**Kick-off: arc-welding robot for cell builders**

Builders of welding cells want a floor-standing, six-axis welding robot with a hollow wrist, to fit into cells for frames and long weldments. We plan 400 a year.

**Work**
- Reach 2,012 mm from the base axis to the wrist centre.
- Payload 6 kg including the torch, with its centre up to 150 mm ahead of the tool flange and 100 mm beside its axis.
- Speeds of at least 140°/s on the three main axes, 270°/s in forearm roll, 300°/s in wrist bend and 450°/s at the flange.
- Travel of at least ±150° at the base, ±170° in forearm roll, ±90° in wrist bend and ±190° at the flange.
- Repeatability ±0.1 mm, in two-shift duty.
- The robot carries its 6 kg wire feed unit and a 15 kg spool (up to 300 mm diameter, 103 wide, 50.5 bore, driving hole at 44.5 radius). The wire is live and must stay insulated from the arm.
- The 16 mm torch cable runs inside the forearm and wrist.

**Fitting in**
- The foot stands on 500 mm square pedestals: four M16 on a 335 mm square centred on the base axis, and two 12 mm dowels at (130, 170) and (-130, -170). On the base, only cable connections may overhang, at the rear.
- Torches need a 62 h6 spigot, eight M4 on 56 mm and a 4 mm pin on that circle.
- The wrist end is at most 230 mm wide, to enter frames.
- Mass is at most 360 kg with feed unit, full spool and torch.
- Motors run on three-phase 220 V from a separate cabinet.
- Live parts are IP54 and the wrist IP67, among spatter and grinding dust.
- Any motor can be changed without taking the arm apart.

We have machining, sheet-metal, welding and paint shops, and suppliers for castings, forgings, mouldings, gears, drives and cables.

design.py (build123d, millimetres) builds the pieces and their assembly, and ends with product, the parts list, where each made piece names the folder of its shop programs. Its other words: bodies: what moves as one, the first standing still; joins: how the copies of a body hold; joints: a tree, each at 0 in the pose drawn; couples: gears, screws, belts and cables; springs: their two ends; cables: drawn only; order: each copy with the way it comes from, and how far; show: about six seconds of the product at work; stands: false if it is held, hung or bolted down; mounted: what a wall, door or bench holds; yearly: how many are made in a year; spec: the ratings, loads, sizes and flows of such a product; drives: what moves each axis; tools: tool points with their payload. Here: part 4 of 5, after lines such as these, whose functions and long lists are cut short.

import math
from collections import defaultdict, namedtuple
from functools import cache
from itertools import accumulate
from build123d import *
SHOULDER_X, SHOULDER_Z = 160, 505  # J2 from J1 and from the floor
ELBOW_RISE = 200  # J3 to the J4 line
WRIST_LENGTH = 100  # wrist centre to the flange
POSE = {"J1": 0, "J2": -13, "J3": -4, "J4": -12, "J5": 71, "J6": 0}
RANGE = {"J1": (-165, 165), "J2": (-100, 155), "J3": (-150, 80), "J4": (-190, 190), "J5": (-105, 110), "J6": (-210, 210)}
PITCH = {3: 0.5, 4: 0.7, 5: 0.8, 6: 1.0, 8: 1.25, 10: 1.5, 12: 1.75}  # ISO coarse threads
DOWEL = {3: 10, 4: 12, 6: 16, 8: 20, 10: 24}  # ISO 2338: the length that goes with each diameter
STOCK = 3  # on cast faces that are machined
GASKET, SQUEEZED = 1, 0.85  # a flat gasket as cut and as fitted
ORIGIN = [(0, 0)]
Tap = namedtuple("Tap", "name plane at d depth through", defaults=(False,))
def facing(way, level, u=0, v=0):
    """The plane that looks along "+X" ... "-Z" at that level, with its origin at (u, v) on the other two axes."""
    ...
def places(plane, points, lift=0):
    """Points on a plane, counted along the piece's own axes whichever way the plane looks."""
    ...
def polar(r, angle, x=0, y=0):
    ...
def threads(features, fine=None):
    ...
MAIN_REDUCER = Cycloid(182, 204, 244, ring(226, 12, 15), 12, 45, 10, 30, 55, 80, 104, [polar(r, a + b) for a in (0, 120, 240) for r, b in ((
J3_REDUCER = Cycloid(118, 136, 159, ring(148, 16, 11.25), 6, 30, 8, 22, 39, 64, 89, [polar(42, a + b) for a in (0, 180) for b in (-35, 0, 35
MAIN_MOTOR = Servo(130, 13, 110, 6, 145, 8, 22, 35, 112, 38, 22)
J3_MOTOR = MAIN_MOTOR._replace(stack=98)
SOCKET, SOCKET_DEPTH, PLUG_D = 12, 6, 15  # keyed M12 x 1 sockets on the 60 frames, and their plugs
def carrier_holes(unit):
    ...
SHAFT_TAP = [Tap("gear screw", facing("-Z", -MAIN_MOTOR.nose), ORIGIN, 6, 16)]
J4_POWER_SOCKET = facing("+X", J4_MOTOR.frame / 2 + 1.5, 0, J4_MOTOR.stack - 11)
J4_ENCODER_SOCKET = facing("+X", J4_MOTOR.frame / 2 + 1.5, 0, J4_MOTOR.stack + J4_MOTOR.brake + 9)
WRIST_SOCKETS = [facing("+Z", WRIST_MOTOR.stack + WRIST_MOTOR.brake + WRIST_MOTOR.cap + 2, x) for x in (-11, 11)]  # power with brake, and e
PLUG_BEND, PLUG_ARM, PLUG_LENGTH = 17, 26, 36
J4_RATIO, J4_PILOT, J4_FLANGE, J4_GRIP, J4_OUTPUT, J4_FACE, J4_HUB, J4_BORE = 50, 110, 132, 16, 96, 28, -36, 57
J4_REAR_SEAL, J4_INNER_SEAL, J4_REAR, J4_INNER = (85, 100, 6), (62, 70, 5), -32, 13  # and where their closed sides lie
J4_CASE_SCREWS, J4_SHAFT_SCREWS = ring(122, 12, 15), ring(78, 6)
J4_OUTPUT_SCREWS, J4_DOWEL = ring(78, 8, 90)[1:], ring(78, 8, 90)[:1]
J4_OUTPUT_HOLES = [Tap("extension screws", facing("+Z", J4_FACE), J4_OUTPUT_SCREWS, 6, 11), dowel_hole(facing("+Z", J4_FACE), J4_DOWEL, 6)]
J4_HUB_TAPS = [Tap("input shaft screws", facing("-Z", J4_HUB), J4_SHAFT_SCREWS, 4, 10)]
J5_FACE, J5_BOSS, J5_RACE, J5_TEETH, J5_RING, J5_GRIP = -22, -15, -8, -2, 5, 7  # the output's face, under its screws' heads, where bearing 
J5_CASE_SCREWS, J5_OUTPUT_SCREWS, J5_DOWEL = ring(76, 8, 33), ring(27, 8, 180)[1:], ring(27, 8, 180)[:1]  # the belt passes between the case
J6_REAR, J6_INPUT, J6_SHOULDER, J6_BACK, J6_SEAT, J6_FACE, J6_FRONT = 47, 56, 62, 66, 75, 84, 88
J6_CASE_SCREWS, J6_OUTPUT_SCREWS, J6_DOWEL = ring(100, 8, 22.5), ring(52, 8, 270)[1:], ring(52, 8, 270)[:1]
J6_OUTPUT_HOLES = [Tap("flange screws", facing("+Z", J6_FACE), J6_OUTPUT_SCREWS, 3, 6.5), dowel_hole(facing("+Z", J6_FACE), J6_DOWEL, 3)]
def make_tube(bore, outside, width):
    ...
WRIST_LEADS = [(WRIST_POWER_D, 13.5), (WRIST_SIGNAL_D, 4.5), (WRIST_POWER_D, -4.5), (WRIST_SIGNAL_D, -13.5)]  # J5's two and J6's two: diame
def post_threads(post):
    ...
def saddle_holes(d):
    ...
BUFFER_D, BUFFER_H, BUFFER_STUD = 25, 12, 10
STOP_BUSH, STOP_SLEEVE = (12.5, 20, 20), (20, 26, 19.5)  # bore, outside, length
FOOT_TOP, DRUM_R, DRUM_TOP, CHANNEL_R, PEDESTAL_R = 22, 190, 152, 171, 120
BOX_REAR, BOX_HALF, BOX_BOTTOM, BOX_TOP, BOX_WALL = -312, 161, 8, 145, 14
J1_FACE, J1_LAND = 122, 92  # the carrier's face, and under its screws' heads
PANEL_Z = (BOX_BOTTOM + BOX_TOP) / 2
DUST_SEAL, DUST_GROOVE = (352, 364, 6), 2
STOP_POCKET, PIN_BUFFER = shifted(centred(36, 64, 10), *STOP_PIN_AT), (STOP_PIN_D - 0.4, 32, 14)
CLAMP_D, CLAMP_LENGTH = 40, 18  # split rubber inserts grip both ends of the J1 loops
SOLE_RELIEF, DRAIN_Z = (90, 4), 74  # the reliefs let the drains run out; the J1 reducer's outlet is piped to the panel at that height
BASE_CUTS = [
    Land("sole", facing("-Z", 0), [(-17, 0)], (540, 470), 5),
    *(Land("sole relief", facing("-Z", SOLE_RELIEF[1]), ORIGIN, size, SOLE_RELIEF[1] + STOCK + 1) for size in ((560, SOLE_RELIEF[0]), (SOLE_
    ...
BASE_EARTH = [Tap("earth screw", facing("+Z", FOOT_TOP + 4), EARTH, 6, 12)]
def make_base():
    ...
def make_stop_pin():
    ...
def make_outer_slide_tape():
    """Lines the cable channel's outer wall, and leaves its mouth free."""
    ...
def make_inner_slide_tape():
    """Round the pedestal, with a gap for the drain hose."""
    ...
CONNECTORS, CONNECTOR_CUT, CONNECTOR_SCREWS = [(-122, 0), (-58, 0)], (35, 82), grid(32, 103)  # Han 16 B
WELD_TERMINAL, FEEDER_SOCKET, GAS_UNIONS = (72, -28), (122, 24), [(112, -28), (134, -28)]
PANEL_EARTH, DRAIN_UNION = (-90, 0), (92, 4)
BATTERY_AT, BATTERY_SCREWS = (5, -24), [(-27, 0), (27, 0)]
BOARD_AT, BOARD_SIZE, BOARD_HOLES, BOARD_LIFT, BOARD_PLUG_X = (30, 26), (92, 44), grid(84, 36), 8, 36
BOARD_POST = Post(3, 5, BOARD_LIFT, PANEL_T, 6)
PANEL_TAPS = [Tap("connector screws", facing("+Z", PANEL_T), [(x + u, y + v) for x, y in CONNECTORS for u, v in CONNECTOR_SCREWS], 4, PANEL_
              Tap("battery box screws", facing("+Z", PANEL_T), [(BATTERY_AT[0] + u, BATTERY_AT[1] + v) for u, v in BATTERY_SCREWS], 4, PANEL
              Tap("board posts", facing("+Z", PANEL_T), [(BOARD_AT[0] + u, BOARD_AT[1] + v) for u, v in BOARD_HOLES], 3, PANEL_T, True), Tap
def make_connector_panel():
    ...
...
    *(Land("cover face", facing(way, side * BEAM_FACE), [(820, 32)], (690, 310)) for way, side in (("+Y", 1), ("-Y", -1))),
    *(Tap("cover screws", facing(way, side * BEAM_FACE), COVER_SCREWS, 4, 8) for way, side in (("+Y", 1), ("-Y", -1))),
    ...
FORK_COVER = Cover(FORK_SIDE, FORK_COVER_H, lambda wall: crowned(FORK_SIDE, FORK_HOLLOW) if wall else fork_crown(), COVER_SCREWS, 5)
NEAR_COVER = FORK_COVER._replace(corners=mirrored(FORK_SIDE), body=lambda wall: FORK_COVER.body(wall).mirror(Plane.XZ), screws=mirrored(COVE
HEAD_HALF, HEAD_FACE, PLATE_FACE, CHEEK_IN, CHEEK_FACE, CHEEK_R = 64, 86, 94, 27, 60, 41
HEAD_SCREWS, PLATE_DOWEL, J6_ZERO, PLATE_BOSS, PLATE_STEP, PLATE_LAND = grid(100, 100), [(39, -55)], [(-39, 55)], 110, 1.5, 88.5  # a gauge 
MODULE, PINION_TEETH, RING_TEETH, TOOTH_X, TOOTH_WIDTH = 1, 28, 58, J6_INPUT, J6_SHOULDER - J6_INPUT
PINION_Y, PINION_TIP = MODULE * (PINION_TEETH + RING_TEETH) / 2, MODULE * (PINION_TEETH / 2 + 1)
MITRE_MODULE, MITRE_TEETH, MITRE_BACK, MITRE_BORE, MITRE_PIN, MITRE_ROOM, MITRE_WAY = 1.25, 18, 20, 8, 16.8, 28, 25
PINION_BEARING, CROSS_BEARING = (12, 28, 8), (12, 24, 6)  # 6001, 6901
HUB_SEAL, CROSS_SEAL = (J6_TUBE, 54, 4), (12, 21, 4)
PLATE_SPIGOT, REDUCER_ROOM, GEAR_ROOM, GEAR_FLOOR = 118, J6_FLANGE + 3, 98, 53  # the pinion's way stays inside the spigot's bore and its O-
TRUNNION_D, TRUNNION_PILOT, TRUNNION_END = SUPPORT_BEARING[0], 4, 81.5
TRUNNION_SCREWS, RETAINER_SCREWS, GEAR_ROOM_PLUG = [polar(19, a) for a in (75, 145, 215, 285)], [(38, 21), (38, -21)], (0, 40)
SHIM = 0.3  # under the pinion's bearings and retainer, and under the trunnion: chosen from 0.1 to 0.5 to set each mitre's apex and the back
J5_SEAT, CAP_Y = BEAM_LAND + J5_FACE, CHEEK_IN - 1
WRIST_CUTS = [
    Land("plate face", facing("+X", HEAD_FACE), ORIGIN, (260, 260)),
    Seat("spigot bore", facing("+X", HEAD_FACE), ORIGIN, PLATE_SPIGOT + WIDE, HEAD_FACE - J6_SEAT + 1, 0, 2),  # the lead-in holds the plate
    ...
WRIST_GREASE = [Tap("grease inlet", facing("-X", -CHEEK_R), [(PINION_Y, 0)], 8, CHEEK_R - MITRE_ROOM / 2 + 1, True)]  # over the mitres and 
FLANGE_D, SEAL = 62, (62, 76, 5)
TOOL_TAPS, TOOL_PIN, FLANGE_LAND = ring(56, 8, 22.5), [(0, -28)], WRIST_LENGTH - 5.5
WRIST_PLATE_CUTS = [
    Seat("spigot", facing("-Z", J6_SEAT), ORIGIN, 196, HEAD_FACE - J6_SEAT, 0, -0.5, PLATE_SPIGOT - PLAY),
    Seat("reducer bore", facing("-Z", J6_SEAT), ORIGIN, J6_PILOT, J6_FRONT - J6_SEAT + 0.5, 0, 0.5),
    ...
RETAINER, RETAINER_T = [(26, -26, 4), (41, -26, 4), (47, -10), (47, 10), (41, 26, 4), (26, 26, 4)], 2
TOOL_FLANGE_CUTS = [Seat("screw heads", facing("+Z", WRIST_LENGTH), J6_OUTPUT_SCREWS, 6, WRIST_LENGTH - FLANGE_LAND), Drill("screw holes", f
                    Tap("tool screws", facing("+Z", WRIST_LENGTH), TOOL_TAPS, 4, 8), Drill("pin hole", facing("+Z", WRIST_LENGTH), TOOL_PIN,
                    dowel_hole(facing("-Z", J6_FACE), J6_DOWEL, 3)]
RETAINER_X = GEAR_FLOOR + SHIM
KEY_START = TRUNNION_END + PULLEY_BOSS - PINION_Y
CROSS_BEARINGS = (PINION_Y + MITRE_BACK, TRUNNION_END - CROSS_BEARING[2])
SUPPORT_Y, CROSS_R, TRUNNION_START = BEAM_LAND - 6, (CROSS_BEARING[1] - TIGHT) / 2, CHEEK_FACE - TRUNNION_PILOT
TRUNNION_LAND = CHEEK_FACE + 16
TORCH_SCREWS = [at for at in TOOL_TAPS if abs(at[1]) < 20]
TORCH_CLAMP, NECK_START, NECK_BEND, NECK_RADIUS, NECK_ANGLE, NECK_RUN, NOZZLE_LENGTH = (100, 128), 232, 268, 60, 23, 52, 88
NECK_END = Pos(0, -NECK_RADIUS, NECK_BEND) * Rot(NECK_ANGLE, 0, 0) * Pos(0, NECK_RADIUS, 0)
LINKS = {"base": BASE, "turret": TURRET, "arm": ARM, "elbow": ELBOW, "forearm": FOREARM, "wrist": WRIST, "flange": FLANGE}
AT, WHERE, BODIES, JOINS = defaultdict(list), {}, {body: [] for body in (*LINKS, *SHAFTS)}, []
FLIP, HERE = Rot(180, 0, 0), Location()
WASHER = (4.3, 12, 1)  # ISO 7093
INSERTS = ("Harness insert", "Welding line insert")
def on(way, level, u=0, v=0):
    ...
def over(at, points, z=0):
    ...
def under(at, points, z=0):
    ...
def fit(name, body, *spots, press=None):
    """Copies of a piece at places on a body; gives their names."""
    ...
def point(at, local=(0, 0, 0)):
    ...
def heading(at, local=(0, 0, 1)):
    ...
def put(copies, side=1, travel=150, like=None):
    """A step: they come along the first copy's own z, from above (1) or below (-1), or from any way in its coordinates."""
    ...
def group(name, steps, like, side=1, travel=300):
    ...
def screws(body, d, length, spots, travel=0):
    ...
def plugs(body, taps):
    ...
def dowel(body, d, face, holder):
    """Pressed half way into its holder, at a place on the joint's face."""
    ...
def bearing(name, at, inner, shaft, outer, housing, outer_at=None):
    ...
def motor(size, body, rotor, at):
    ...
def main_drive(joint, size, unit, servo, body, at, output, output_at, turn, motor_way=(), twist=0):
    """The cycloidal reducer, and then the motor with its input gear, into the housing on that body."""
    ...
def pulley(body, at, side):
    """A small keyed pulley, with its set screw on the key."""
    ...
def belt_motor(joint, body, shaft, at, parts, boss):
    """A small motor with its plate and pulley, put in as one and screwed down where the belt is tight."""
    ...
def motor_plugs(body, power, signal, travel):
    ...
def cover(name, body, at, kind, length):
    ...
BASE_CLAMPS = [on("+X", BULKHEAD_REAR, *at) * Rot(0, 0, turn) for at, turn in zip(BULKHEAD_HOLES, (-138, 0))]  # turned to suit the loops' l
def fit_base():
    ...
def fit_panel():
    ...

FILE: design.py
def fit_turret():
    j1, lift = on("+Z", J1_FACE), MAIN_MOTOR.nose + 2
    return [{"put": fit("Turret", "turret")}, *plugs("turret", TURRET_GREASE), put(fit("Stop dog", "turret"), -1, 40), screws("turret", 10, 25, under(HERE, DOG_SCREWS, DOG_SEAT - DOG_GRIP), 45),
            *(put(fit(name, "turret", Pos(*at, TURRET_FLOOR - CLAMP_LENGTH), press="Turret-1"), -1, 60) for name, at in zip(INSERTS, CABLE_HOLES)),
            *main_drive("J1", "Main", MAIN_REDUCER, MAIN_MOTOR, "turret", j1, "base", j1, J1_MOTOR_TURN, [(0, 0, lift), (-28, 0, 0), (0, 0, 42), (-12, 0, 0), (0, 0, 400)], 90 - J1_MOTOR_TURN),
            *main_drive("J2", "Main", MAIN_REDUCER, MAIN_MOTOR, "turret", on("+Y", J2_FACE, *SHOULDER), "arm", on("+Y", J2_FACE), 180)]


def fit_turret_covers():
    side = on("-Y", SIDE_FACE)
    spare = [{"put": fit("Side plate", "turret", side)}, put(fit("Blanking plug", "turret", *over(side, [SPARE_EXIT], SIDE_PLATE_T)), 1, 20), put(fit("Lock nut M16", "turret", *under(side, [SPARE_EXIT])), 1, 20)]
    return [*group("side plate", spare, "Side plate-1", 1, 60), screws("turret", 4, 10, over(side, SIDE_SCREWS, SIDE_PLATE_T)), put(fit("Welding cable grommet", "turret", side * Pos(*WELD_EXIT, SIDE_PLATE_T)), 1, 20),
            put(fit("Turret lid", "turret", Pos(0, 0, TURRET_TOP)), 1, 40), screws("turret", 4, 10, over(HERE, LID_SCREWS, TURRET_TOP + LID_T))]


def fit_arm():
    steps = [put(fit("Lower arm", "arm"), (0, -1, 0), 200), screws("arm", 12, 45, over(on("-Y", LOW_LAND), MAIN_REDUCER.taps)),
             put(fit("Grease plug", "arm", on("-Y", LOW_LAND - STOCK), on("-Y", TOP_LAND - STOCK, *TOP)), 1, 15),
             *(put(fit("Buffer", "arm", *places(f.plane, f.at)), 1, 15) for f in ARM_HOLES if f.name == "buffers")]
    for name, d, y, clamps in (("Harness saddle", HARNESS_D, HARNESS_CLAMP_Y, HARNESS_CLAMPS), ("Welding cable saddle", WELD_D, WELD_CLAMP_Y, WELD_CLAMPS)):
        spots = over(on("-Y", y), clamps)
        steps += [put(fit(name, "arm", *spots), 1, 100), screws("arm", 6, 12, [at for spot in spots for at in over(spot, saddle_holes(d), 2)])]
    return steps


J4_MOTOR_AT, SOCKET_BLOCK = on("+X", J4_PLATE_X, J4_SPAN, ELBOW_RISE), on("-Y", WINDOW_FLOOR, *BLOCK_AT)
J4_PLUGS = [J4_MOTOR_AT * plane.location * Rot(0, 0, 180) for plane in (J4_POWER_SOCKET, J4_ENCODER_SOCKET)]
LEAD_PLUGS = [SOCKET_BLOCK * plane.location for plane in BLOCK_SOCKETS]


def fit_j4_drive():
    line, seat, output = on("+X", 0, *J4_LINE), on("+X", J4_SEAT, *J4_LINE), on("+X", J4_SEAT)
    reducer = [*fit("J4 circular spline", "elbow", seat), *fit("J4 output bearing", "elbow", seat), *fit("J4 flexspline", "forearm", output), *fit("J4 wave generator", "J4 input", seat),
               *fit("J4 rear seal", "elbow", seat * Pos(0, 0, J4_REAR)), *fit("J4 inner seal", "forearm", *under(output, ORIGIN, J4_INNER))]
    bench = [{"put": reducer}, put(fit("J4 input shaft", "J4 input", line), -1, 40), screws("J4 input", 4, 14, under(line, J4_SHAFT_SCREWS, J4_SHAFT_END - 6))]
    JOINS.append(["Cable tie-1", "Lead guide-1", "tie"])
    set_screws = [line * spot for f in J4_PULLEY_TAPS for spot in places(f.plane, f.at, J4_PULLEY_SEAT / 2 - 0.03 + 8 - J4_COLLAR_R)]
    return [*group("J4 reducer", bench, reducer[0], 1, 220), screws("elbow", 5, 25, over(seat, J4_CASE_SCREWS, J4_GRIP)),
            put(bearing("J4 bearing", line * Pos(0, 0, J4_BEARING_X), "J4 input", "J4 input shaft-1", "elbow", "Elbow-1"), -1, 60),
            put(fit("Washer", "elbow", *under(line, J4_KEEPERS, J4_BEARING_X)), 1, 40), put(fit("Guide post", "elbow", *under(line, J4_KEEPERS, J4_BEARING_X - WASHER[2])), 1, 40),
            *belt_motor("J4", "elbow", "J4 rotor", J4_MOTOR_AT, motor("J4", "elbow", "J4 rotor", J4_MOTOR_AT), -PULLEY_BOSS), motor_plugs("elbow", *J4_PLUGS, 20),
            put(fit("J4 belt", "elbow", line * Pos(0, 0, J4_PULLEY_X + 1)), -1, 40), put(fit("J4 pulley", "J4 input", line), -1, 40), *(put(fit("Pulley set screw", "J4 input", spot), 1, 22) for spot in set_screws),
            put(fit("Lead guide", "elbow", line), -1, 40), screws("elbow", 4, 12, under(line, J4_KEEPERS, GUIDE_LAND), 30), {"put": fit("Cable tie", "elbow", line * Pos(0, 0, SKIRT_X - 3)), "in_place": "tied"}]


COVER_PLACE = on("-Y", FRAME_FACE)
COVER_PORTS = [COVER_PLACE * at for at in places(REAR_WALL, [*FEEDER_UNIONS, CONTROL_EXIT])]


def fit_elbow():
    stops, guide = over(on("-Y", J3_FACE + J3_REDUCER.over), J3_STOPS), on("-X", DRIVE_FACE - GUIDE_FACE, *J4_LINE)
    *unions, control = COVER_PORTS
    side_cover = [{"put": fit("Elbow cover", "elbow", COVER_PLACE)}, put(fit("Gas union", "elbow", *unions), 1, 30), put(fit("Lock nut M12", "elbow", *(at * Pos(0, 0, -COVER_WALL) * FLIP for at in unions)), 1, 20),
                  put(fit("Control lead grommet", "elbow", control), 1, 20), put(fit("Harness grommet", "elbow", COVER_PLACE * MOUTH.location), 1, 20)]
    return [{"put": fit("Elbow", "elbow")}, *main_drive("J3", "J3", J3_REDUCER, J3_MOTOR, "elbow", on("+Y", J3_FACE), "arm", on("+Y", J3_FACE, *TOP), 0), *plugs("elbow", ELBOW_CUTS),
            *(put(fit("Stop bush", "elbow", at) + fit("Stop sleeve", "elbow", at), 1, 30) for at in stops), screws("elbow", 12, 40, [at * Pos(0, 0, STOP_BUSH[2]) for at in stops]),
            put(fit("Lead grommet", "elbow", on("-Y", WEB_FLOOR, *LEAD_HOLE), press="Elbow-1"), 1, 50),
            put(fit("Lead seal", "elbow", on("+X", J4_BEARING_X, WRIST_LEAD_Y, ELBOW_RISE) * Rot(0, 0, 90), press="Elbow-1"), -1, 60), *fit_j4_drive(),
            put(fit("Socket block", "elbow", SOCKET_BLOCK), 1, 80), screws("elbow", 4, 10, over(SOCKET_BLOCK, BLOCK_SCREWS, 4), 80),
            put(fit("Lead plug", "elbow", *LEAD_PLUGS[::2]) + fit("Encoder lead plug", "elbow", *LEAD_PLUGS[1::2]), 1, 60),
            *cover("Drive cover", "elbow", on("-X", DRIVE_FACE, *J4_LINE), DRIVE_COVER, 16), put(fit("Cable guide", "elbow", guide, guide * Rot(0, 0, 180)), 1, 20), screws("elbow", 4, 12, over(guide, GUIDE_SCREWS, GUIDE_T)),
            *group("elbow cover", side_cover, "Elbow cover-1", 1, 100), screws("elbow", 4, 16, over(COVER_PLACE, FRAME_SCREWS, ELBOW_COVER.grip))]


def fit_wrist():
    axis, pinion = on("+X", 0), on("+X", 0, PINION_Y) * Rot(0, 0, 180 / PINION_TEETH)
    first = [{"put": fit("Pinion shaft", "J6 pinion", pinion)}, put(fit("Bearing retainer", "wrist", axis * Pos(0, 0, RETAINER_X)), -1, 60),
             put(bearing("Pinion bearing", pinion * Pos(0, 0, RETAINER_X - PINION_BEARING[2]), "J6 pinion", "Pinion shaft-1", "wrist", "Wrist housing-1"), -1, 60),
             put(fit("Bearing spacer", "J6 pinion", pinion * Pos(0, 0, MITRE_BACK + PINION_BEARING[2])), -1, 60),
             put(bearing("Pinion bearing", pinion * Pos(0, 0, MITRE_BACK), "J6 pinion", "Pinion shaft-1", "wrist", "Wrist housing-1"), -1, 30), *mitre("J6 pinion", pinion, "Pinion shaft-1")]
    reducer = [*fit("J6 circular spline", "wrist", axis), *fit("J6 output bearing", "wrist", axis * Pos(0, 0, J6_SEAT)), *fit("J6 flexspline", "flange", axis)]
    geared = [{"put": fit("J6 wave generator", "J6 input", axis)}, put(fit("Ring gear", "J6 input", axis, press="J6 wave generator-1"), -1, 30)]
    second = [{"put": reducer}, *group("J6 input", geared, "J6 wave generator-1", -1, 40), put(fit("Wrist plate", "wrist", axis), 1, 30), screws("wrist", 3, 16, under(axis, J6_CASE_SCREWS, J6_BACK)),
              dowel("flange", 3, *over(axis, J6_DOWEL, J6_FACE), "J6 flexspline-1"), put(fit("Tool flange", "flange", axis), 1, 30), screws("flange", 3, 16, over(axis, J6_OUTPUT_SCREWS, FLANGE_LAND)),
              put(fit("Flange seal", "wrist", *under(axis, ORIGIN, PLATE_FACE), press="Wrist plate-1"), -1, 20), put(fit("Tool pin", "flange", *over(axis, TOOL_PIN, WRIST_LENGTH - 6), press="Tool flange-1"), 1, 20),
              put(fit("Plate O-ring", "wrist", axis * Pos(0, 0, HEAD_FACE - 0.6)), -1, 50)]
    return [{"put": fit("Wrist housing", "wrist")}, *plugs("wrist", WRIST_GREASE), put(fit("Grease plug", "wrist", *under(axis, [GEAR_ROOM_PLUG], J6_REAR)), 1, 15),
            put(fit("Hub seal", "wrist", axis * Pos(0, 0, GEAR_FLOOR - HUB_SEAL[2]), press="Wrist housing-1"), 1, 50), put(fit("Sealing cap", "wrist", on("+Y", CAP_Y), press="Wrist housing-1"), 1, 50),
            put(fit("Pinion shim", "wrist", pinion * Pos(0, 0, MITRE_BACK - SHIM)), 1, 80), put(fit("Retainer shim", "wrist", *over(axis, RETAINER_SCREWS, GEAR_FLOOR)), 1, 50), *group("J6 pinion", first, "Pinion shaft-1", 1, 100),
            screws("wrist", 4, 10, over(axis, RETAINER_SCREWS, RETAINER_X + RETAINER_T), 50), dowel("wrist", 3, *over(axis, PLATE_DOWEL, HEAD_FACE), "Wrist housing-1"),
            *group("J6 output", second, "Wrist plate-1", 1, 60), screws("wrist", 4, 12, over(axis, HEAD_SCREWS, PLATE_LAND))]


def mitre(body, at, shaft):
    return [put(fit("Mitre gear", body, at), -1, 30), put(fit("Spring pin", body, at * on("+X", -8, 0, MITRE_PIN), press=shaft), 1, 30)]


WRIST_MOTORS = [on("+Y", -BEAM_LAND, *J5_MOTOR_AT) * Rot(0, 0, -90), on("-Y", BEAM_LAND, *J6_MOTOR_AT) * Rot(0, 0, 90)]
WRIST_PLUGS = [[at * plane.location * Rot(0, 0, turn) for plane, turn in zip(WRIST_SOCKETS, turns)] for at, turns in zip(WRIST_MOTORS, ((90, -55), (-90, 90)))]  # they face the window across from their motor's


def fit_fork():
    tip, axis, output = on("-Y", -BEAM_LAND, *TIP), on("+Y", 0), on("-Y", -BEAM_LAND)
    cross = on("+Y", PINION_Y) * Rot(0, 0, 360 / MITRE_TEETH * (round((190 - POSE["J5"]) * MITRE_TEETH / 360) + 0.5) - 180 / PINION_TEETH)
    steps = [put(fit("J5 seal", "forearm", on("-Y", -SEAL_BOSS_Y, *TIP), press="Fork-1"), 1, 40), put(fit("Support seal", "forearm", on("+Y", SEAL_BOSS_Y, *TIP), press="Fork-1"), 1, 40),
             *group("wrist", fit_wrist(), "Wrist housing-1", (1, 0, 0), 200), dowel("wrist", 4, *over(output, J5_DOWEL, J5_FACE), "Wrist housing-1")]
    reducer = [*fit("J5 circular spline", "forearm", tip), *fit("J5 output bearing", "forearm", tip * Pos(0, 0, J5_RACE)), *fit("J5 flexspline", "wrist", output)]
    steps += [put(reducer, 1, 60), screws("wrist", 5, 20, over(output, J5_OUTPUT_SCREWS, J5_BOSS), 50),
              put(fit("J5 wave generator", "J5 input", tip * Rot(0, 0, 168)) + fit("J5 input cover", "forearm", tip), 1, 60), screws("forearm", 3, 14, over(tip, J5_CASE_SCREWS, J5_GRIP))]
    shaft = [{"put": fit("Cross shaft", "J6 cross shaft", cross)},
             put(bearing("Cross bearing", axis * Pos(0, 0, CROSS_BEARINGS[0]), "J6 cross shaft", "Cross shaft-1", "wrist", "Trunnion-1"), -1, 30), *mitre("J6 cross shaft", cross, "Cross shaft-1")]
    trunnion = [{"put": fit("Trunnion", "wrist", axis)}, put(fit("Cross seal", "wrist", *under(axis, ORIGIN, CROSS_BEARINGS[1] - 1), press="Trunnion-1"), -1, 30), *group("cross shaft", shaft, "Cross shaft-1", -1, 60),
                put(bearing("Cross bearing", axis * Pos(0, 0, CROSS_BEARINGS[1]), "J6 cross shaft", "Cross shaft-1", "wrist", "Trunnion-1"), 1, 30),
                put(bearing("Support bearing", axis * Pos(0, 0, SUPPORT_Y), "wrist", "Trunnion-1", "forearm", None, on("+Y", SUPPORT_Y, *TIP)), -1, 40),
                put(fit("Trunnion O-ring", "wrist", axis * Pos(0, 0, CHEEK_FACE - 0.6)), -1, 30), put(fit("Trunnion shim", "wrist", axis * Pos(0, 0, CHEEK_FACE - SHIM)), -1, 30)]
    steps += [*group("trunnion", trunnion, "Trunnion-1", 1, 60), screws("wrist", 4, 25, over(axis, TRUNNION_SCREWS, TRUNNION_LAND)),
              put(fit("Shaft key", "J6 cross shaft", cross * Pos(0, 0, KEY_START)), 1, 30)]
    for joint, at, pair in zip(("J5", "J6"), WRIST_MOTORS, WRIST_PLUGS):
        steps += [*belt_motor(joint, "forearm", f"{joint} rotor", at, motor("Wrist", "forearm", f"{joint} rotor", at), PULLEY_BOSS), motor_plugs("forearm", *pair, 60)]
    for joint, side, (x, z), body, at in (("J5", -1, J5_MOTOR_AT, "J5 input", tip * Rot(0, 0, 168) * Pos(0, 0, TRUNNION_END - BEAM_LAND)), ("J6", 1, J6_MOTOR_AT, "J6 cross shaft", cross * Pos(0, 0, TRUNNION_END - PINION_Y))):
        run = Plane((x, side * (TRUNNION_END + 2), z), (TIP[0] - x, 0, -z), (0, side, 0))
        steps += [put(fit(f"{joint} belt", "forearm", run.location), 1, 30), *pulley(body, at, 1)]
    return [*steps, put(fit("Fork gasket", "forearm", on("-Y", -BEAM_FACE)), 1, 30), *cover("Far fork cover", "forearm", on("-Y", -BEAM_FACE - SQUEEZED), FORK_COVER, 12),
            put(fit("Fork gasket", "forearm", on("-Y", BEAM_FACE + GASKET)), -1, 30), *cover("Near fork cover", "forearm", on("+Y", BEAM_FACE + SQUEEZED), NEAR_COVER, 12)]

def fit_forearm():
    root = [{"put": fit("Extension", "forearm")}, put(fit("Lead seal", "forearm", on("+X", FORK_LAND + 3, 0, FORK_LEAD_Z), press="Extension-1"), 1, 40),
            dowel("forearm", 6, *over(on("+X", EXTENSION_FRONT + 4), FORK_DOWEL), "Extension-1"), dowel("forearm", 6, *under(on("+X", J4_OUT_X), J4_DOWEL), "Extension-1"),
            put(fit("Fork", "forearm"), (1, 0, 0), 60), screws("forearm", 8, 30, under(on("+X", FORK_LAND), FORK_SCREWS), 240)]
    steps = [put(fit("Guard tube", "forearm", on("+X", 0)), 1, 220), *group("forearm", root, "Extension-1", (1, 0, 0), 60),
             screws("forearm", 6, 25, over(on("+X", J4_LAND), J4_OUTPUT_SCREWS), 820), *fit_fork()]
    for at in (on("+Y", LID_FACE), on("-Y", -LID_FACE)):
        steps += [put(fit("Lid gasket", "forearm", at), 1, 40), put(fit("Extension lid", "forearm", at * Pos(0, 0, SQUEEZED)), 1, 40), screws("forearm", 4, 12, over(at, EXTENSION_LID_SCREWS, SQUEEZED + EXTENSION_LID_T))]
    return steps


def fit_feeder():
    floor = Pos(0, 0, FEEDER_FLOOR)
    feeder, door = ([copy for part in parts for copy in fit(f"Feeder {part}", "elbow")] for parts in (("case", "drive"), ("door", "window", "latch")))
    return [put(fit("Feeder bracket", "elbow", on("-Y", BRACKET_Y)), (-1, 0, 0), 60), screws("elbow", 6, 16, places(facing("-X", BRACKET_FACE - BRACKET_T), BRACKET_SCREWS)),
            *group("feeder", [{"put": feeder}, put(fit("Feeder plate", "elbow", floor), -1, 30), screws("elbow", 6, 12, under(floor, FEEDER_SCREWS))], "Feeder plate-1", 1, 200),
            screws("elbow", 6, 10, under(floor, PLATE_HOLDS, -BRACKET_T)), screws("elbow", 6, 20, over(floor, POST_SCREWS, FEEDER_PLATE_T), 220), put(door, (0, 1, 0), 100)]


CONDUIT_FOOT, SPOOL_AXIS = SPOOL_PLACE.location * on("+Y", SPOOL_TOP, *CONDUIT_AT), SPOOL_PLACE.location * Pos(*SPOOL_AT, SPOOL_T)
SPRING_FOOT = SPOOL_AXIS * Pos(0, 0, BRAKE_FLOOR + FRICTION_WASHER[2] + PRESSURE_T)
SPRING_HEAD = SPRING_FOOT * Pos(0, 0, SPRING_FITTED)


def fit_spool():
    at, axis = SPOOL_PLACE.location, SPOOL_AXIS
    hub = [{"put": fit("Spool hub", "spool", axis)}, put(fit("Drive pin", "spool", *over(axis, DRIVE_PIN, HUB_BACK), press="Spool hub-1"), 1, 30)]
    steps = [{"put": fit("Spool bracket", "turret", at)}, put(fit("Spool guard", "turret", axis), 1, 120), put(fit("Spool spindle", "turret", axis), 1, 140), screws("turret", 8, 20, under(axis, HUB_SCREWS, -SPOOL_T)),
             put(fit("Friction washer", "turret", axis * Pos(0, 0, SPINDLE_FACE)), 1, 140), *group("spool hub", hub, "Spool hub-1", 1, 140), put(fit("Friction washer", "turret", axis * Pos(0, 0, BRAKE_FLOOR)), 1, 60),
             put(fit("Pressure washer", "turret", SPRING_FOOT * Pos(0, 0, -PRESSURE_T)), 1, 60), put(fit("Brake spring", "turret", SPRING_FOOT), 1, 60), put(fit("Spring washer", "turret", SPRING_HEAD), 1, 40),
             put(fit("Brake screw", "turret", SPRING_HEAD * Pos(0, 0, SPRING_WASHER[2])), 1, 70), put(fit("Conduit fitting", "turret", CONDUIT_FOOT), 1, 40), put(fit("Wire inlet", "turret", *under(CONDUIT_FOOT, ORIGIN, -SPOOL_T)), 1, 14)]
    return [*group("spool holder", steps, "Spool bracket-1", 1, 100), screws("turret", 8, 20, over(at, [(-x, z) for x, z in PAD_SCREWS], SPOOL_T)),
            put(fit("Wire spool", "spool", axis), 1, 140), put(fit("Spool nut", "spool", axis * Pos(0, 0, SPOOL_FACE)), 1, 30)]


TORCH = on("+X", WRIST_LENGTH)


def fit_torch():
    torch = [copy for part in ("mount", "coupling", "body", "nut", "neck") for copy in fit(f"Torch {part}", "flange", TORCH)] + fit("Torch nozzle", "flange", TORCH * NECK_END * Pos(0, 0, NECK_RUN))
    return [put(torch, 1, 60), screws("flange", 4, 16, over(TORCH, TORCH_SCREWS, 9))]


# Cables are pulled in before the saddles, seals and covers that close over them, the base is screwed to the J1 carrier on an open stand, and all screws go in with sealing thread locker; the J3 carrier's M10x35 and the tool flange's M3x16 are of class 12.9
ORDER = [*fit_base(), *fit_panel(), put(fit("Dust seal", "base", Pos(0, 0, DRUM_TOP - DUST_GROOVE)), 1, 30),
         *group("turret", fit_turret(), "Turret-1", 1, 100), screws("base", 12, 50, under(HERE, MAIN_REDUCER.taps, J1_LAND)), put(fit("Drain elbow", "base", on("-Z", J1_LAND - STOCK)), 1, 15),
         *fit_arm(), *group("elbow", fit_elbow(), "Elbow-1", (0, 1, 0), 100), screws("arm", 10, 35, over(on("-Y", TOP_LAND, *TOP), J3_REDUCER.taps)),
         *fit_forearm(), *fit_turret_covers(), *fit_feeder(), *fit_spool(), *fit_torch()]

# ---------------------------------------------------------------- pieces
BLUE, DARK, BLACK = "#2f66f2 paint", "#34353a paint", "#202124 paint"
IRON, ALLOY, STEEL, BAR, SHEET, NITRILE = "ductile iron", "aluminium A356", "mild steel S235", "aluminium 6061-T6", "aluminium 5052-H32", "rubber NBR"
GEAR_STEEL, ACETAL, STAINLESS = "alloy steel 42CrMo4", "acetal (POM)", "stainless steel 304"


def made(material, finish, features=()):
    return {"material": material, "finish": finish, **({"threads": threads(features)} if threads(features) else {})}


def bought(name, material, finish, grams, tapped=None):
    return {"bought": name, "material": material, "finish": finish, "grams": grams, **({"threads": tapped} if tapped else {})}


def thread(d, pitch, z0, z1, male=True):
    return [{"male": male, "d": d, "pitch": pitch, "from": [0, 0, z0], "to": [0, 0, z1]}]


def socket_threads(*sockets):
    return threads([Tap("socket", plane, ORIGIN, SOCKET, SOCKET_DEPTH + 0.5) for plane in sockets], 1)


def servo_parts(size, name, stator, rotor, brake, encoder, power=(), signal=()):
    return {f"{size} motor stator": bought(name, "aluminium", BLACK, stator, socket_threads(*power)), f"{size} motor rotor": bought(name, "steel", "steel", rotor, threads(SHAFT_TAP) if rotor > 1000 else None),
            f"{size} motor brake": bought(name, "steel", BLACK, brake), f"{size} motor encoder": bought(name, "PBT-GF30", "#2c2d30 plastic", encoder, socket_threads(*signal))}


def cycloid_parts(size, name, unit, case, carrier, race_grams):
    return {f"{size} reducer case": bought(name, "steel", "blackened steel", case), f"{size} reducer carrier": bought(name, "steel", "steel", carrier, threads(carrier_holes(unit))),
            f"{size} reducer bearing": bought(name, "steel", "steel", race_grams), f"{size} reducer seal": bought(name, NITRILE, "black rubber", 40), f"{size} reducer input gear": bought(name, "steel", "steel", 260)}


def rings(name, catalogue, grams=0):
    return {f"{name} {ring_name} ring": bought(catalogue, "steel", "steel", round(grams * share)) if grams else {"bought": catalogue} for ring_name, share in (("inner", 0.35), ("outer", 0.65))}


MADE = {
    "Base": made(IRON, BLUE, BASE_CUTS + BASE_EARTH), "Turret": made(IRON, BLUE, TURRET_CUTS + TURRET_GREASE), "Lower arm": made(IRON, BLUE, ARM_HOLES),
    "Elbow": made(ALLOY, BLUE, ELBOW_CUTS), "Elbow cover": made(ALLOY, BLUE), "Drive cover": made(ALLOY, BLUE, DRIVE_COVER_CUTS), "Extension": made(ALLOY, BLUE, EXTENSION_CUTS), "Fork": made(ALLOY, BLUE, FORK_CUTS),
    "Far fork cover": made(ALLOY, BLUE), "Near fork cover": made(ALLOY, BLUE), "Wrist housing": made(ALLOY, BLUE, WRIST_CUTS + WRIST_GREASE), "Wrist plate": made(BAR, BLUE, WRIST_PLATE_CUTS), "Extension lid": made(SHEET, BLUE),
    "Connector panel": made(STEEL, DARK, PANEL_TAPS), "Side plate": made(STEEL, DARK), "Turret lid": made(STEEL, DARK), "Spool bracket": made(STEEL, DARK),
    "Feeder bracket": made(STEEL, DARK), "Feeder plate": made(STEEL, DARK, FEEDER_PLATE_TAPS), "Motor plate": made(STEEL, "zinc steel", MOTOR_PLATE_TAPS), "Bearing retainer": made(STEEL, "zinc steel"),
    "Panel gasket": made(NITRILE, "black rubber"), "Lid gasket": made(NITRILE, "black rubber"), "Fork gasket": made(NITRILE, "black rubber"),
    "Spool hub": {**made(ACETAL, "black plastic"), "threads": thread(HUB_D, HUB_PITCH, HUB_RELIEF[2], HUB_TIP)}, "Cable guide": made(ACETAL, "black plastic"),
    "Spool spindle": made(BAR, "aluminium", SPINDLE_CUTS), "Pressure washer": made(STEEL, "zinc steel"), "Brake spring": made("spring steel", "zinc steel"),
    "Stop dog": made("steel C45", BLUE), "Stop pin": made(GEAR_STEEL, "blackened steel"), "Lead guide": made(BAR, "aluminium"), "Pinion shim": made(STAINLESS, "steel"), "Trunnion shim": made(STAINLESS, "steel"),
    "Pulley": made(BAR, "aluminium", PULLEY_TAP), "J4 pulley": made(BAR, "aluminium", J4_PULLEY_TAPS), "J4 input shaft": made("steel C45", "blackened steel"), "Guard tube": made(BAR, "aluminium"),
    "Pinion shaft": made(GEAR_STEEL, "steel"), "Ring gear": made(GEAR_STEEL, "steel"), "Cross shaft": made("steel C45", "steel"), "Bearing spacer": made("steel C45", "steel"),
    "Trunnion": made("steel C45", "blackened steel"), "Tool flange": made(GEAR_STEEL, "blackened steel", TOOL_FLANGE_CUTS), "Battery board": made("FR4", "green plastic"),
}
J4_REDUCER, J5_REDUCER = "sealed hollow strain wave reducer 50:1, 100 N m, bore 57, with crossed roller bearing", "strain wave reducer size 20, 80:1, 34 N m (74 peak), with crossed roller bearing and an input shaft on its own bearings"
J6_REDUCER, STOP = "flat hollow strain wave reducer 30:1, 38 N m, bore 44, with crossed roller bearing and an input hub on its own bearings", "polyurethane stop 26 x 20, bonded to a steel bush for M12"
FEEDER, TORCH_UNIT = "MIG feed unit 24 V 80 W, four rolls, with gas valve", "robot MIG torch 350 A with shock sensor and insulating flange"
POWER_POLES, SIGNAL_POLES = "M-coded, 5 poles and earth, 630 V 8 A", "A-coded, 8 poles, screened, 30 V 2 A"  # IEC 61076-2-111 and -101
SHAFT_SEALS = {"Flange seal": SEAL, "Hub seal": HUB_SEAL, "Cross seal": CROSS_SEAL, "J5 seal": J5_SEAL, "Support seal": SUPPORT_SEAL}
BOUGHT = {
    **cycloid_parts("Main", "two-stage cycloidal reducer 111:1, 1080 N m, with main bearings", MAIN_REDUCER, 6400, 9200, 720),
    **cycloid_parts("J3", "two-stage cycloidal reducer 105:1, 410 N m, with main bearings", J3_REDUCER, 2400, 3100, 220),
    **servo_parts("Main", "AC servo motor 220 V 3 kW (11.5 N m at 2500 rpm, 3000 rpm at most) with 24 V brake and 17-bit absolute encoder", 7400, 2800, 1700, 300),
    **servo_parts("J3", "AC servo motor 220 V 1.5 kW with 24 V brake and 17-bit absolute encoder", 5200, 2200, 1700, 300),
    **servo_parts("J4", "AC servo motor 220 V 400 W with 24 V brake and 17-bit absolute encoder", 880, 380, 380, 60, [J4_POWER_SOCKET], [J4_ENCODER_SOCKET]),
    **servo_parts("Wrist", "AC servo motor 220 V 200 W (6000 rpm at most) with 24 V brake and 17-bit absolute encoder", 600, 280, 380, 60, (), WRIST_SOCKETS),
    "J4 circular spline": bought(J4_REDUCER, "steel", "steel", 800), "J4 output bearing": bought(J4_REDUCER, "steel", "steel", 480),
    "J4 flexspline": bought(J4_REDUCER, "steel", "steel", 780, threads(J4_OUTPUT_HOLES)), "J4 wave generator": bought(J4_REDUCER, "steel", "steel", 760, threads(J4_HUB_TAPS)),
    "J4 rear seal": bought(J4_REDUCER, NITRILE, "black rubber", 14), "J4 inner seal": bought(J4_REDUCER, NITRILE, "black rubber", 6),
    "J5 circular spline": bought(J5_REDUCER, "steel", "steel", 160), "J5 output bearing": bought(J5_REDUCER, "steel", "steel", 50), "J5 flexspline": bought(J5_REDUCER, "steel", "steel", 200),
    "J5 wave generator": bought(J5_REDUCER, "steel", "steel", 130), "J5 input cover": bought(J5_REDUCER, "steel", "steel", 80),
    "J6 circular spline": bought(J6_REDUCER, "steel", "steel", 250), "J6 output bearing": bought(J6_REDUCER, "steel", "steel", 210),
    "J6 flexspline": bought(J6_REDUCER, "steel", "steel", 320, threads(J6_OUTPUT_HOLES)), "J6 wave generator": bought(J6_REDUCER, "steel", "steel", 190),
    **rings("J4 bearing", "ball bearing 6813-2RS, 65 x 85 x 10", 130), **rings("Support bearing", "ball bearing 6810-2RS, 50 x 65 x 7", 52),
    **rings("Pinion bearing", "BEARING 6001"), **rings("Cross bearing", "ball bearing 6901-2RS, 12 x 24 x 6", 11),
    "Mitre gear": bought("case-hardened mitre gear, module 1.25, 18 teeth, bore 8, with pin hole", "steel", "blackened steel", 17),
    "Spring pin": bought("spring pin ISO 8752 3 x 16", "steel", "blackened steel", 0.7), "Shaft key": bought("parallel key DIN 6885 A 4 x 4 x 12", "steel", "steel", 1.4),
    **{f"{joint} belt": bought(f"high-torque timing belt HTD {length}-5M-9", "rubber CR", "black rubber", round(length / 28)) for joint, length in BELTS.items()},
    "Main reducer O-ring": {"bought": "ORING 199x3"}, "J3 reducer O-ring": {"bought": "ORING 132x2.5"}, "Motor O-ring": {"bought": "ORING 107x2"}, "Carrier O-ring": {"bought": "ORING 50x3"},
    "Plate O-ring": {"bought": "ORING 118x1.5"}, "Trunnion O-ring": {"bought": "ORING 28x1.5"}, "Harness insert": bought("split clamping insert 40, for cables of 15, 12, 12 and 10", "rubber EPDM", "black rubber", 18),
    "Welding line insert": bought("split clamping insert 40, for cables of 14 and 8 and two hoses of 6", "rubber EPDM", "black rubber", 22),
    "Lead seal": bought("split sealing insert 38 x 16, for two leads of 6 and two of 5", "rubber EPDM", "black rubber", 8), "Sealing cap": bought("sealing cap 28 x 4, NBR", NITRILE, "black rubber", 3),
    **{f"{wall} slide tape": {**bought("self-adhesive polyamide slide tape, 0.5 thick, greased", "PA6", "white plastic", grams), "flexible": True} for wall, grams in (("Outer", 60), ("Inner", 38))},
    "Guide post": bought("hexagon spacer M4 x 18", "steel", "zinc steel", 5.8, post_threads(GUIDE_POST)), "Cable tie": {**bought("cable tie 2.5 x 370", "PA6", "black plastic", 1), "flexible": True},
    "Retainer shim": bought("shim washer DIN 988 4 x 8 x 0.3", "steel", "steel", 0.1), "Pin buffer": bought("polyurethane bush 22 x 32 x 14", "TPU", "black plastic", 7),
    "Dust seal": bought("face seal 352 x 364 x 6, NBR", NITRILE, "black rubber", 30),
    **{name: bought("shaft seal {} x {} x {}, NBR".format(*size), NITRILE, "black rubber", round(size[1] / 10)) for name, size in SHAFT_SEALS.items()},
    "Grease plug": {"bought": "ISO4026 M8x10"}, "Pulley set screw": {"bought": "ISO4026 M4x8"}, "Button screw": {"bought": "ISO7380 M4x12"}, "Washer": bought("large washer ISO 7093 M4", "steel", "zinc steel", 0.8),
    "Tool pin": {"bought": "ISO2338 4x12"}, **{f"Dowel {d}": {"bought": f"ISO2338 {d}x{length}"} for d, length in DOWEL.items()},
    **{name: {"bought": name.replace("Screw", "ISO4762")} for name in AT if name.startswith("Screw")},
    "Power connector": bought("heavy-duty modular bulkhead connector, size 16 B, 9 poles 50 A, 24 poles 10 A and earth, keyed", "aluminium", "#55575a paint", 380),
    "Connector": bought("heavy-duty bulkhead connector, size 16 B, 40 poles 10 A, keyed", "aluminium", "#55575a paint", 320),
    **{name: bought(f"{kind} plug M12 x 1, {coding}, IP67", "PA6", "black plastic", 22, thread(SOCKET, 1, 0, -SOCKET_DEPTH))
       for name, kind, coding in (("Motor plug", "angled", POWER_POLES), ("Lead plug", "straight", POWER_POLES), ("Encoder plug", "angled", SIGNAL_POLES), ("Encoder lead plug", "straight", SIGNAL_POLES))},
    "Socket block": bought("distribution block with two M-coded and two A-coded sockets M12 x 1 in separate chambers, IP67", "PA6", "black plastic", 60, socket_threads(*BLOCK_SOCKETS)),
    "Welding terminal": bought("insulated welding inlet 400 A, 13 mm pin in a shroud, IP54 when coupled, with a loose 44 mm coupler for the site's lead", "copper", "#2c2d30 plastic", 160, thread(24, 1.5, 0, -16)), "Feeder socket": bought("round socket, 14 poles, keyed", "zinc", "zinc steel", 60, thread(24, 1.5, 0, -16)),
    "Gas union": bought("bulkhead union for 6 mm hose", "brass", "brass", 28, thread(12, 1, 0, -16)), "Drain union": bought("bulkhead grease outlet for 8 mm hose, with its plug", "brass", "#34353a paint", 26, thread(12, 1, 0, -16)),
    "Drain elbow": bought("swivel elbow M8 for 8 mm hose", "brass", "brass", 30, thread(8, PITCH[8], 0, -8)), "Blanking plug": bought("blanking plug M16 x 1.5", "PA6", "#34353a plastic", 4, thread(16, 1.5, 0, -10)),
    **{f"Lock nut M{d}": bought(f"lock nut M{d} x {pitch}", "brass", "nickel", grams, thread(d, pitch, 0, 5, False)) for d, pitch, grams in ((24, 1.5, 14), (12, 1, 6))},
    "Lock nut M16": bought("plastic lock nut M16 x 1.5", "PA6", "#34353a plastic", 1.3, thread(16, 1.5, 0, 5, False)),
    "Battery box": bought("panel battery drawer with 3.6 V lithium cells for the encoders", "ABS", "black plastic", 90), "Board post": bought("hexagon spacer M3 x 8", "brass", "brass", 1.3, post_threads(BOARD_POST)),
    "Welding cable grommet": bought("grommet 14 x 24 x 3", "rubber EPDM", "black rubber", 4), "Lead grommet": bought("split sealing insert 28, for leads of 10, 6, 5 and 5", "rubber EPDM", "black rubber", 7),
    "Harness grommet": bought("grommet 31 x 36 x 4", "rubber EPDM", "black rubber", 7), "Control lead grommet": bought("grommet 8 x 12 x 4", "rubber EPDM", "black rubber", 2),
    "Harness saddle": bought("cable saddle DIN 1593, 32", "steel", "zinc steel", 36), "Welding cable saddle": bought("cable saddle DIN 1593, 14", "steel", "zinc steel", 20),
    "Buffer": bought("polyurethane buffer 25 x 12 with stud M8", "TPU", "black plastic", 12, thread(8, PITCH[8], 0, -BUFFER_STUD)), "Stop bush": bought(STOP, "steel", "zinc steel", 30), "Stop sleeve": bought(STOP, "TPU", "black plastic", 5),
    "Feeder case": bought(FEEDER, "steel", DARK, 2300, threads(FEEDER_TAPS)), "Feeder door": bought(FEEDER, "steel", "#c8171e paint", 600), "Feeder window": bought(FEEDER, "PC", "#3b3a39 plastic", 25),
    "Feeder latch": bought(FEEDER, "zinc", "#4a4540 plastic", 20), "Feeder drive": bought(FEEDER, "aluminium", "aluminium", 2950),
    "Wire spool": bought("welding wire 1.2 mm, 15 kg, on a plastic spool D270", "steel", "#3a3b3e plastic", 15700), "Spool guard": bought("clear guard for a wire spool, with steel sleeves in its screw holes", "PC", "clear", 560),
    "Spool nut": bought("spool nut M50 x 1.5", "PA6", "#3a3b3e plastic", 26, thread(HUB_D, HUB_PITCH, 0, 12, False)), "Conduit fitting": bought("insulating wire conduit end with bend guard", "PA6", "#45464a plastic", 45, thread(16, 1.5, 0, -20)),
    "Wire inlet": bought("insulating inlet nut M16 x 1.5 with a ceramic bell mouth", "PA6", "black plastic", 12, thread(16, 1.5, 0, 13, False)), "Drive pin": bought("spring pin ISO 8752 8 x 20", "steel", "blackened steel", 4.5),
    "Friction washer": bought("friction washer 30.5 x 41 x 1.5, resin-bonded lining", "phenolic laminate", "#5a4632 plastic", 1.5), "Spring washer": bought("large washer ISO 7093 M12", "steel", "zinc steel", 22),
    "Brake screw": bought("self-locking socket screw M12 x 40, with a nylon lock patch to DIN 267-28", "steel", "blackened steel", 50, thread(12, PITCH[12], 0, -40)),
    "Torch mount": bought(TORCH_UNIT, "aluminium", "#1e1c1c paint", 620), "Torch coupling": bought(TORCH_UNIT, "brass", "#a89a6c paint", 220), "Torch body": bought(TORCH_UNIT, "PA6-GF30", "black plastic", 480),
    "Torch nut": bought(TORCH_UNIT, "brass", "#a89a6c paint", 280), "Torch neck": bought(TORCH_UNIT, "brass", "#b09a72 paint", 330), "Torch nozzle": bought(TORCH_UNIT, "copper", "copper", 90),
}


# ---------------------------------------------------------------- joints and cables
def hinge(name, parent, body, at):
    limits = {"range": [end - POSE[name] for end in RANGE[name]]} if name in RANGE else {"holds_by": ["Friction washer-1", "Spool hub-1"]} if name == "spool" else {}
    return {"name": name, "type": "hinge", "on": parent, "moves": body, "at": point(at), "axis": heading(at), **limits}


def couple(follows, drive, first, second, **how):
    return {"follows": follows, "drive": drive, "between": [first, second], **how}


def drive(joint, stator, copy, newton_metres, ratio, efficiency, limit, speed, **more):
    """Rated torque from the motor's; the peak is three times that, or the gearing's limit."""
    rated = round(newton_metres * ratio * efficiency)
    return {"joint": joint, "by": [f"{stator} motor stator-{copy}", f"{stator} motor rotor-{copy}"], "rated": rated, "peak": min(3 * rated, limit), "speed": speed, "brake": True, **more}


def cable(d, finish, *way):
    """Through points on the links, each named before its points; a point may carry its direction."""
    stops, link = [], None
    for item in way:
        if isinstance(item, str):
            link = item
        else:
            stops.append((link, Vector(point(LINKS[link], item[:3])), Vector(heading(LINKS[link], item[3:])) if item[3:] else None))
    legs = [(b[1] - a[1]).normalized() for a, b in zip(stops, stops[1:])]
    ways = [(given or before + after).normalized() for (_, _, given), before, after in zip(stops, [legs[0], *legs], [*legs, legs[-1]])]
    return {"d": d, "finish": finish, "through": [[link, [round(c, 2) for c in at], [round(c, 4) for c in along_it]] for (link, at, _), along_it in zip(stops, ways)]}


J1_BEND = 135  # from the rear; it rolls by half of J1's turn


def j1_loop(d, r, hole, sag, nested=0):
    """Gripped in the bulkhead, along the channel's floor, round a rolling bend as high as the channel, and up to its grip in the turret's floor."""
    side, clamp, centre = (1, BASE_CLAMPS[0], CABLE_HOLES[0]) if hole[1] > 0 else (-1, BASE_CLAMPS[1], CABLE_HOLES[1])
    low, high, rise = FOOT_TOP + d / 2 + 0.5 + nested, DRUM_TOP - d / 2 - nested, TURRET_FLOOR - CLAMP_LENGTH
    end, bend = math.degrees(math.atan2(abs(hole[1]), -hole[0])), (high - low) / 2

    def at(turn, z, slope=0, run=0, lane=r):
        ahead, up = polar(1, slope)
        turn += math.degrees(run / lane)
        return (*polar(lane, 180 - side * turn), z, *polar(ahead, 180 - side * (turn + 90)), up)
    grip = [(*point(clamp, (hole[0] - centre[0], hole[1] - centre[1], z)), 1, 0, 0) for z in (0, CLAMP_LENGTH)]
    roll = [at(J1_BEND, z, slope, run) for slope in range(0, 181, 45) for run, z in [polar(bend, slope - 90, 0, low + bend)]]
    run, z = polar(rise - sag, 225, rise - sag, rise)
    return (*grip, at(30, (grip[0][2] + low) / 2)[:3], at(60, low), at(100, low), *roll[:3], "turret", *roll[3:], at(80, (high + sag) / 2)[:3], at(end, sag, 180, rise - sag),
            at(end, z, 135, run, (r + 3 * math.hypot(*hole)) / 4)[:3], (*hole, rise, 0, 0, 1), (*hole, TURRET_FLOOR, 0, 0, 1))


def socket(u, v, depth):
    """A place behind the connector panel, and the way in from there."""
    return BOX_REAR - SQUEEZED + depth, -u, PANEL_Z + v, 1, 0, 0


def tail(plug):
    """Where a lead enters an angled plug, and its way in."""
    return (*point(plug, (PLUG_ARM - 1, 0, PLUG_BEND)), *heading(plug, (-1, 0, 0)))


RUBBER, LEAD, SLEEVE = "black rubber", "#77756e plastic", "#45443f plastic"
SIGNAL_TAP = (*SIGNAL_AT, TURRET_FLOOR, 0, 0, 1)  # where the J1 and J2 encoders' leads leave the signal harness
SLEEVE_START, SPOUT_MOUTH = (-30, -176, 232, 1, -0.3, -0.1), COVER_PLACE * MOUTH.location


def leaving(at, local, way=1):
    """A place on a fitting, and the way along its axis."""
    return (*point(at, local), *heading(at, (0, 0, way)))


def from_sleeve(angle, r=9):
    """A place in the sleeve's end, inside the elbow cover."""
    return "elbow", leaving(SPOUT_MOUTH, (*polar(r, angle), -10), -1)


def base_cables():
    """From the connector panel, round J1 and into the sleeve. Each harness is a bundle of loose cores of 4 at most in a braid, drawn as one cable"""
    def into_sleeve(u, v):
        x, y, z, *way = SLEEVE_START
        return (-104 + 0.7 * u, -128 + 0.7 * u, z + v), (x + 0.3 * u, y + u, z + v, *way)
    return [
        cable(POWER_D, RUBBER, "base", socket(CONNECTORS[0][0], 10, 12), (-272, 106, 78), *j1_loop(POWER_D, 162, POWER_AT, 114), (-166, -8, 246), (-150, -76, 248), *into_sleeve(0, 6.5)),
        cable(SIGNAL_D, RUBBER, "base", socket(*CONNECTORS[1], 12), *j1_loop(SIGNAL_D, 147, SIGNAL_AT, 106, MAIN_LEAD_D), (-150, -12, 226), (-124, -70, 240), *into_sleeve(7, -4)),
        cable(8, RUBBER, "base", socket(*FEEDER_SOCKET, 12), (-256, -92, 82), *j1_loop(8, 150, CONTROL_AT, 102, WELD_D), (-162, -42, 224), (-138, -90, 228), *into_sleeve(-8.5, -2)),
        *(cable(6, RUBBER, "base", socket(*union, 12), way, *j1_loop(6, lane, at, 130), (-130 - 4.5 * k, -44, 212), (-128 - 2.5 * k, -90, 220 - k), *into_sleeve(-2, -4.5 - 0.8 * k))
          for union, way, lane, at, k in zip(GAS_UNIONS, ((-241, -74, 64), (-245, -83, 39)), (136, 162), HOSES_AT, (0, 8))),
        cable(8, "clear", "base", (1 - DRAIN_ARM, 0, DRAIN_Z, -1, 0, 0), (-PEDESTAL_R, 0, DRAIN_Z, -1, 0, 0), (-157, -20, 89), (-199, -60, 95), (-265, -89, 89), (*socket(*DRAIN_UNION, 11)[:3], -1, 0, 0)),  # the J1 reducer's spent grease
        *(cable(1.6, finish, "base", socket(BATTERY_AT[0], BATTERY_AT[1] + k, 54), (-240 - k, -16, 72, 0, -0.4, 1), (-268, -50, 102 + k), socket(BOARD_AT[0] + BOARD_PLUG_X, BOARD_AT[1] + k, 16)[:3])
          for finish, k in (("red plastic", -1.25), ("black plastic", 1.25))),
        cable(4, "#7fae2b plastic", "base", socket(CONNECTORS[0][0], 32, 12), socket(-106, 18, 36)[:3], (*socket(*PANEL_EARTH, 4)[:3], -1, 0, 0)),  # earth
        cable(5, LEAD, "base", socket(BOARD_AT[0] - BOARD_PLUG_X, BOARD_AT[1], 16), (-268, 32, 100, 0, 1, -0.1), (*socket(CONNECTORS[1][0], 22, 12)[:3], -1, 0, 0)),
    ]

def motor_leads():
    """A power and brake lead and an encoder lead for each of J1 to J4."""
    power, signal = MAIN_MOTOR.stack - 18, MAIN_MOTOR.stack + MAIN_MOTOR.brake + 12

    def through_web(k, angle, bend, *way):
        d, (x, z) = WEB_LEADS[k]
        return cable(d, LEAD, *from_sleeve(angle), bend, (x, WEB_FAR - 4, z, 0, 1, 0), (x, WEB_FLOOR + 2, z, 0, 1, 0), *way)
    return [
        cable(MAIN_LEAD_D, LEAD, "base", socket(CONNECTORS[0][0], -10, 12), (-280, 113, 56), *j1_loop(MAIN_LEAD_D, 134, J1_LEAD_AT, 120),
              (-138, 50, 236), (-76, 104, 244), (12, 94, 254), (*polar(80, J1_MOTOR_TURN), J1_MOTOR_FACE + power - 12, 0, 0, 1)),
        cable(5, LEAD, "turret", SIGNAL_TAP, (-150, 60, 258), (-50, 128, 268), (44, 108, 330), (*polar(66, J1_MOTOR_TURN), J1_MOTOR_FACE + signal, *polar(-1, J1_MOTOR_TURN), 0)),
        cable(MAIN_LEAD_D, LEAD, "base", socket(CONNECTORS[0][0], -28, 12), (-276, 113, 42), *j1_loop(MAIN_LEAD_D, 147, J2_LEAD_AT, 124),
              (-134, 56, 224), (-70, 120, 258), (-12, 112, 326), (-4, 102, 420), (20, 94, 486), (72, J2_MOTOR_FACE + power, SHOULDER_Z, 1, 0, 0)),
        cable(6, LEAD, "turret", SIGNAL_TAP, (-150, 70, 224), (-62, 138, 256), (4, 132, 326), (12, 142, 420), (34, 154, 496), (94, J2_MOTOR_FACE + signal, SHOULDER_Z, 1, 0, 0)),
        through_web(0, 180, (182, -108, 114), (156, 17, 62), (88, J3_MOTOR_FACE + J3_MOTOR.stack - 18, 0, -1, 0, -0.4)),
        through_web(1, 232, (193, -105, 111), (177, -2, 71), (141, 39, 35), (106, 99, 10), (66, J3_MOTOR_FACE + J3_MOTOR.stack + J3_MOTOR.brake + 12, 0, -1, 0, 0)),
        through_web(2, 126, (181, -105, 122), (168, -6, 89), (150, 50, 70), (196, 140, 104), tail(J4_PLUGS[0])),
        through_web(3, 268, (191, -105, 121), (179, -3, 87), (164, 52, 66), (222, 136, 98), tail(J4_PLUGS[1])),
    ]


def wrist_leads():
    """Two leads for each motor, with a plug at both ends: from the socket block round the lead guide, through the hollow J4, in a slack bow across the extension, and into the fork's arch."""
    inlets = [leaving(SOCKET_BLOCK, (BLOCK_INLET, row, BLOCK_H + 9), -1) for row in BLOCK_ROWS]
    leads = [cable(8, RUBBER, *from_sleeve(0, 0), (190, -105, 130), inlets[0]), cable(7, RUBBER, *from_sleeve(310), (198, -107, 145), inlets[1])]
    in_cover = [[(246, -109, 163), (249, -78, 207)], [(233, -101, 174), (213, -74, 205)], [(219, -102, 151), (228, -79, 197)], [(213, -102, 176), (195, -76, 201)]]
    in_arch = [[(585, 33, 103), (599, 48, 109), (714, 59, 111, 1, 0, 0), (738, 54, 87, 0, -0.2, -1)], [(576, 17, 92), (596, 32, 110), (648, 44, 109)], [(579, -22, 83), (601, -40, 101), (637, -47, 111), (655, -50, 82)], [(579, -44, 82)]]
    for (d, u), lane, start, first, last, plug in zip(WRIST_LEADS, (-12.5, -17.5, -17.5, -12.5), LEAD_PLUGS, in_cover, in_arch, WRIST_PLUGS[0] + WRIST_PLUGS[1]):
        z, bend = ELBOW_RISE + u, (lane - WRIST_LEAD_Y) / 2
        turn = [(*polar(bend, a, NOSE_X - 5 + bend, lane - bend), z, *polar(1, a - 90), 0) for a in range(270, 89, -30)]
        leads.append(cable(d, RUBBER, "elbow", leaving(start, (0, 0, PLUG_LENGTH - 1)), *first, (DRIVE_FRONT + 2, WRIST_LEAD_Y, z, -1, 0, 0), *turn, (200, lane, z, 1, 0, 0),
                           "forearm", (322, lane, u, 1, 0, 0), (390, u / 2 - 36, u - 18), (446, u - 20, u + 22), (FORK_LAND - 4, u, FORK_LEAD_Z, 1, 0, 0), (543, u, FORK_LEAD_Z, 1, 0, 0), *last, tail(plug)))
    return leads


def feeder_lines():
    """Shielding gas, air and the control lead leave the elbow cover's rear wall, inside the lower arm's sweep."""
    gas, air, control = ((FEEDER_FRONT + 11, *at, -1, 0, 0) for at in FEEDER_PORTS)
    return [*(cable(6, RUBBER, *from_sleeve(angle), way, leaving(union, (0, 0, -15))) for union, angle, way in zip(COVER_PORTS, (354, 84), ((219, -121, 187), (199, -118, 172)))),
            *(cable(6, RUBBER, "elbow", leaving(union, (0, 0, 15)), way, port) for union, way, port in zip(COVER_PORTS, ((86, -84, 177), (88, -67, 152)), (gas, air))),
            cable(8, RUBBER, *from_sleeve(38), (186, -133, 134), (184, -108, 153), leaving(COVER_PORTS[2], (0, 0, -2)), (112, -85, 156), control)]


def outside_cables():
    lift, saddle = WELD_CLAMP_Y - WELD_D / 2, HARNESS_CLAMP_Y - HARNESS_D / 2
    return [
        cable(HARNESS_D, SLEEVE, "turret", SLEEVE_START, (28, -195, 227), (HARNESS_EXIT[0], HARNESS_Y, HARNESS_EXIT[1], 1, 0, math.tan(math.radians(HARNESS_SLOPE))), (165, -208, 326), (203, -204, 420),
              "arm", (16, -194, 70), *((x, saddle, z + k, 0, 0, 1) for x, z in HARNESS_CLAMPS[:1] for k in (-14, 14)), (-34, -190, 400), *((x, saddle, z + k, 0, 0, 1) for x, z in HARNESS_CLAMPS[1:] for k in (-14, 14)),
              (-10, -208, 740, 0.2, -0.6, 0.7), "elbow", (88, -227, 52, 0.7, 0.4, 0.5), leaving(SPOUT_MOUTH, (0, 0, 0), -1), *from_sleeve(0, 0)),  # the loop over the hub is 378 long, where J3 needs 362
        cable(WELD_D, RUBBER, "base", socket(*WELD_TERMINAL, 12), *j1_loop(WELD_D, 150, WELD_AT, 116), (-144, -45, 214), (-130, -91, 274), (-94, -157, 267),
              (WELD_EXIT[0], -205, WELD_EXIT[1], 0, -1, 0), (WELD_EXIT[0], -234, WELD_EXIT[1], 0, -1, 0), (-32, -286, 263, 1, 0, 0), (40, -276, 274), (112, -262, 318), (139, -250, 404),
              "arm", (-26, -246, 40), *((x, lift, z + k, 0, 0, 1) for x, z in WELD_CLAMPS[:1] for k in (-18, 18)), (-32, -252, 400), *((x, lift, z + k, 0, 0, 1) for x, z in WELD_CLAMPS[1:] for k in (-18, 18)), (-6, -275, 707),
              "elbow", (32, -272, 58), (86, -237, 101), (105, -132, 143), (FEEDER_FRONT + 23, *FEEDER_TERMINAL, -1, 0, 0)),
        cable(1.2, "copper", "turret", point(SPOOL_AXIS, (*polar(SPOOL_D / 2 - 0.5, 13), (HUB_FLANGE + SPOOL_FACE) / 2)), leaving(CONDUIT_FOOT, (0, 0, -SPOOL_T - 14))),
        cable(9, "#66676a plastic", "turret", leaving(CONDUIT_FOOT * BEND_GUARD, (0, 0, BEND_GUARD_LENGTH - 2)), (-346, 236, 778), (-412, 184, 876), (-560, 90, 936), (-734, -6, 954), (-892, -88, 960),
              "elbow", (-996, -138, 12), (-984, -152, 74), (-896, -134, 124), (-722, -86, 164), (-496, -30, 188), (FEEDER_REAR - 79, 0, ELBOW_RISE, 1, 0, 0)),  # the conduit: 1720 long, where J2 and J3 need 1660
        cable(TORCH_CABLE_D, RUBBER, "elbow", (FEEDER_FRONT + 29, 0, ELBOW_RISE, 1, 0, 0), (200, 0, ELBOW_RISE, 1, 0, 0), "forearm", (560, 0, 0, 1, 0, 0), (700, 32, 22), (850, -32, 22), (990, 0, 12),
              "flange", (50, 0, 0, 1, 0, 0), (WRIST_LENGTH + 49, 0, 0, 1, 0, 0)),  # 1155 long, where the straight wrist needs 1137: the rest winds in the fork, and takes the twist of J4 and J6
    ]


if __name__ == "__main__":
    assembly = Compound(children=[
        AT["Base"][0] * make_base(),  # Base-1
        AT["Outer slide tape"][0] * make_outer_slide_tape(),  # Outer slide tape-1
        AT["Inner slide tape"][0] * make_inner_slide_tape(),  # Inner slide tape-1
        AT["Stop pin"][0] * make_stop_pin(),  # Stop pin-1
        AT["Pin buffer"][0] * make_tube(*PIN_BUFFER),  # Pin buffer-1
        AT["Connector panel"][0] * make_connector_panel(),  # Connector panel-1
        AT["Power connector"][0] * make_connector(),  # Power connector-1
        AT["Connector"][0] * make_connector(),  # Connector-1
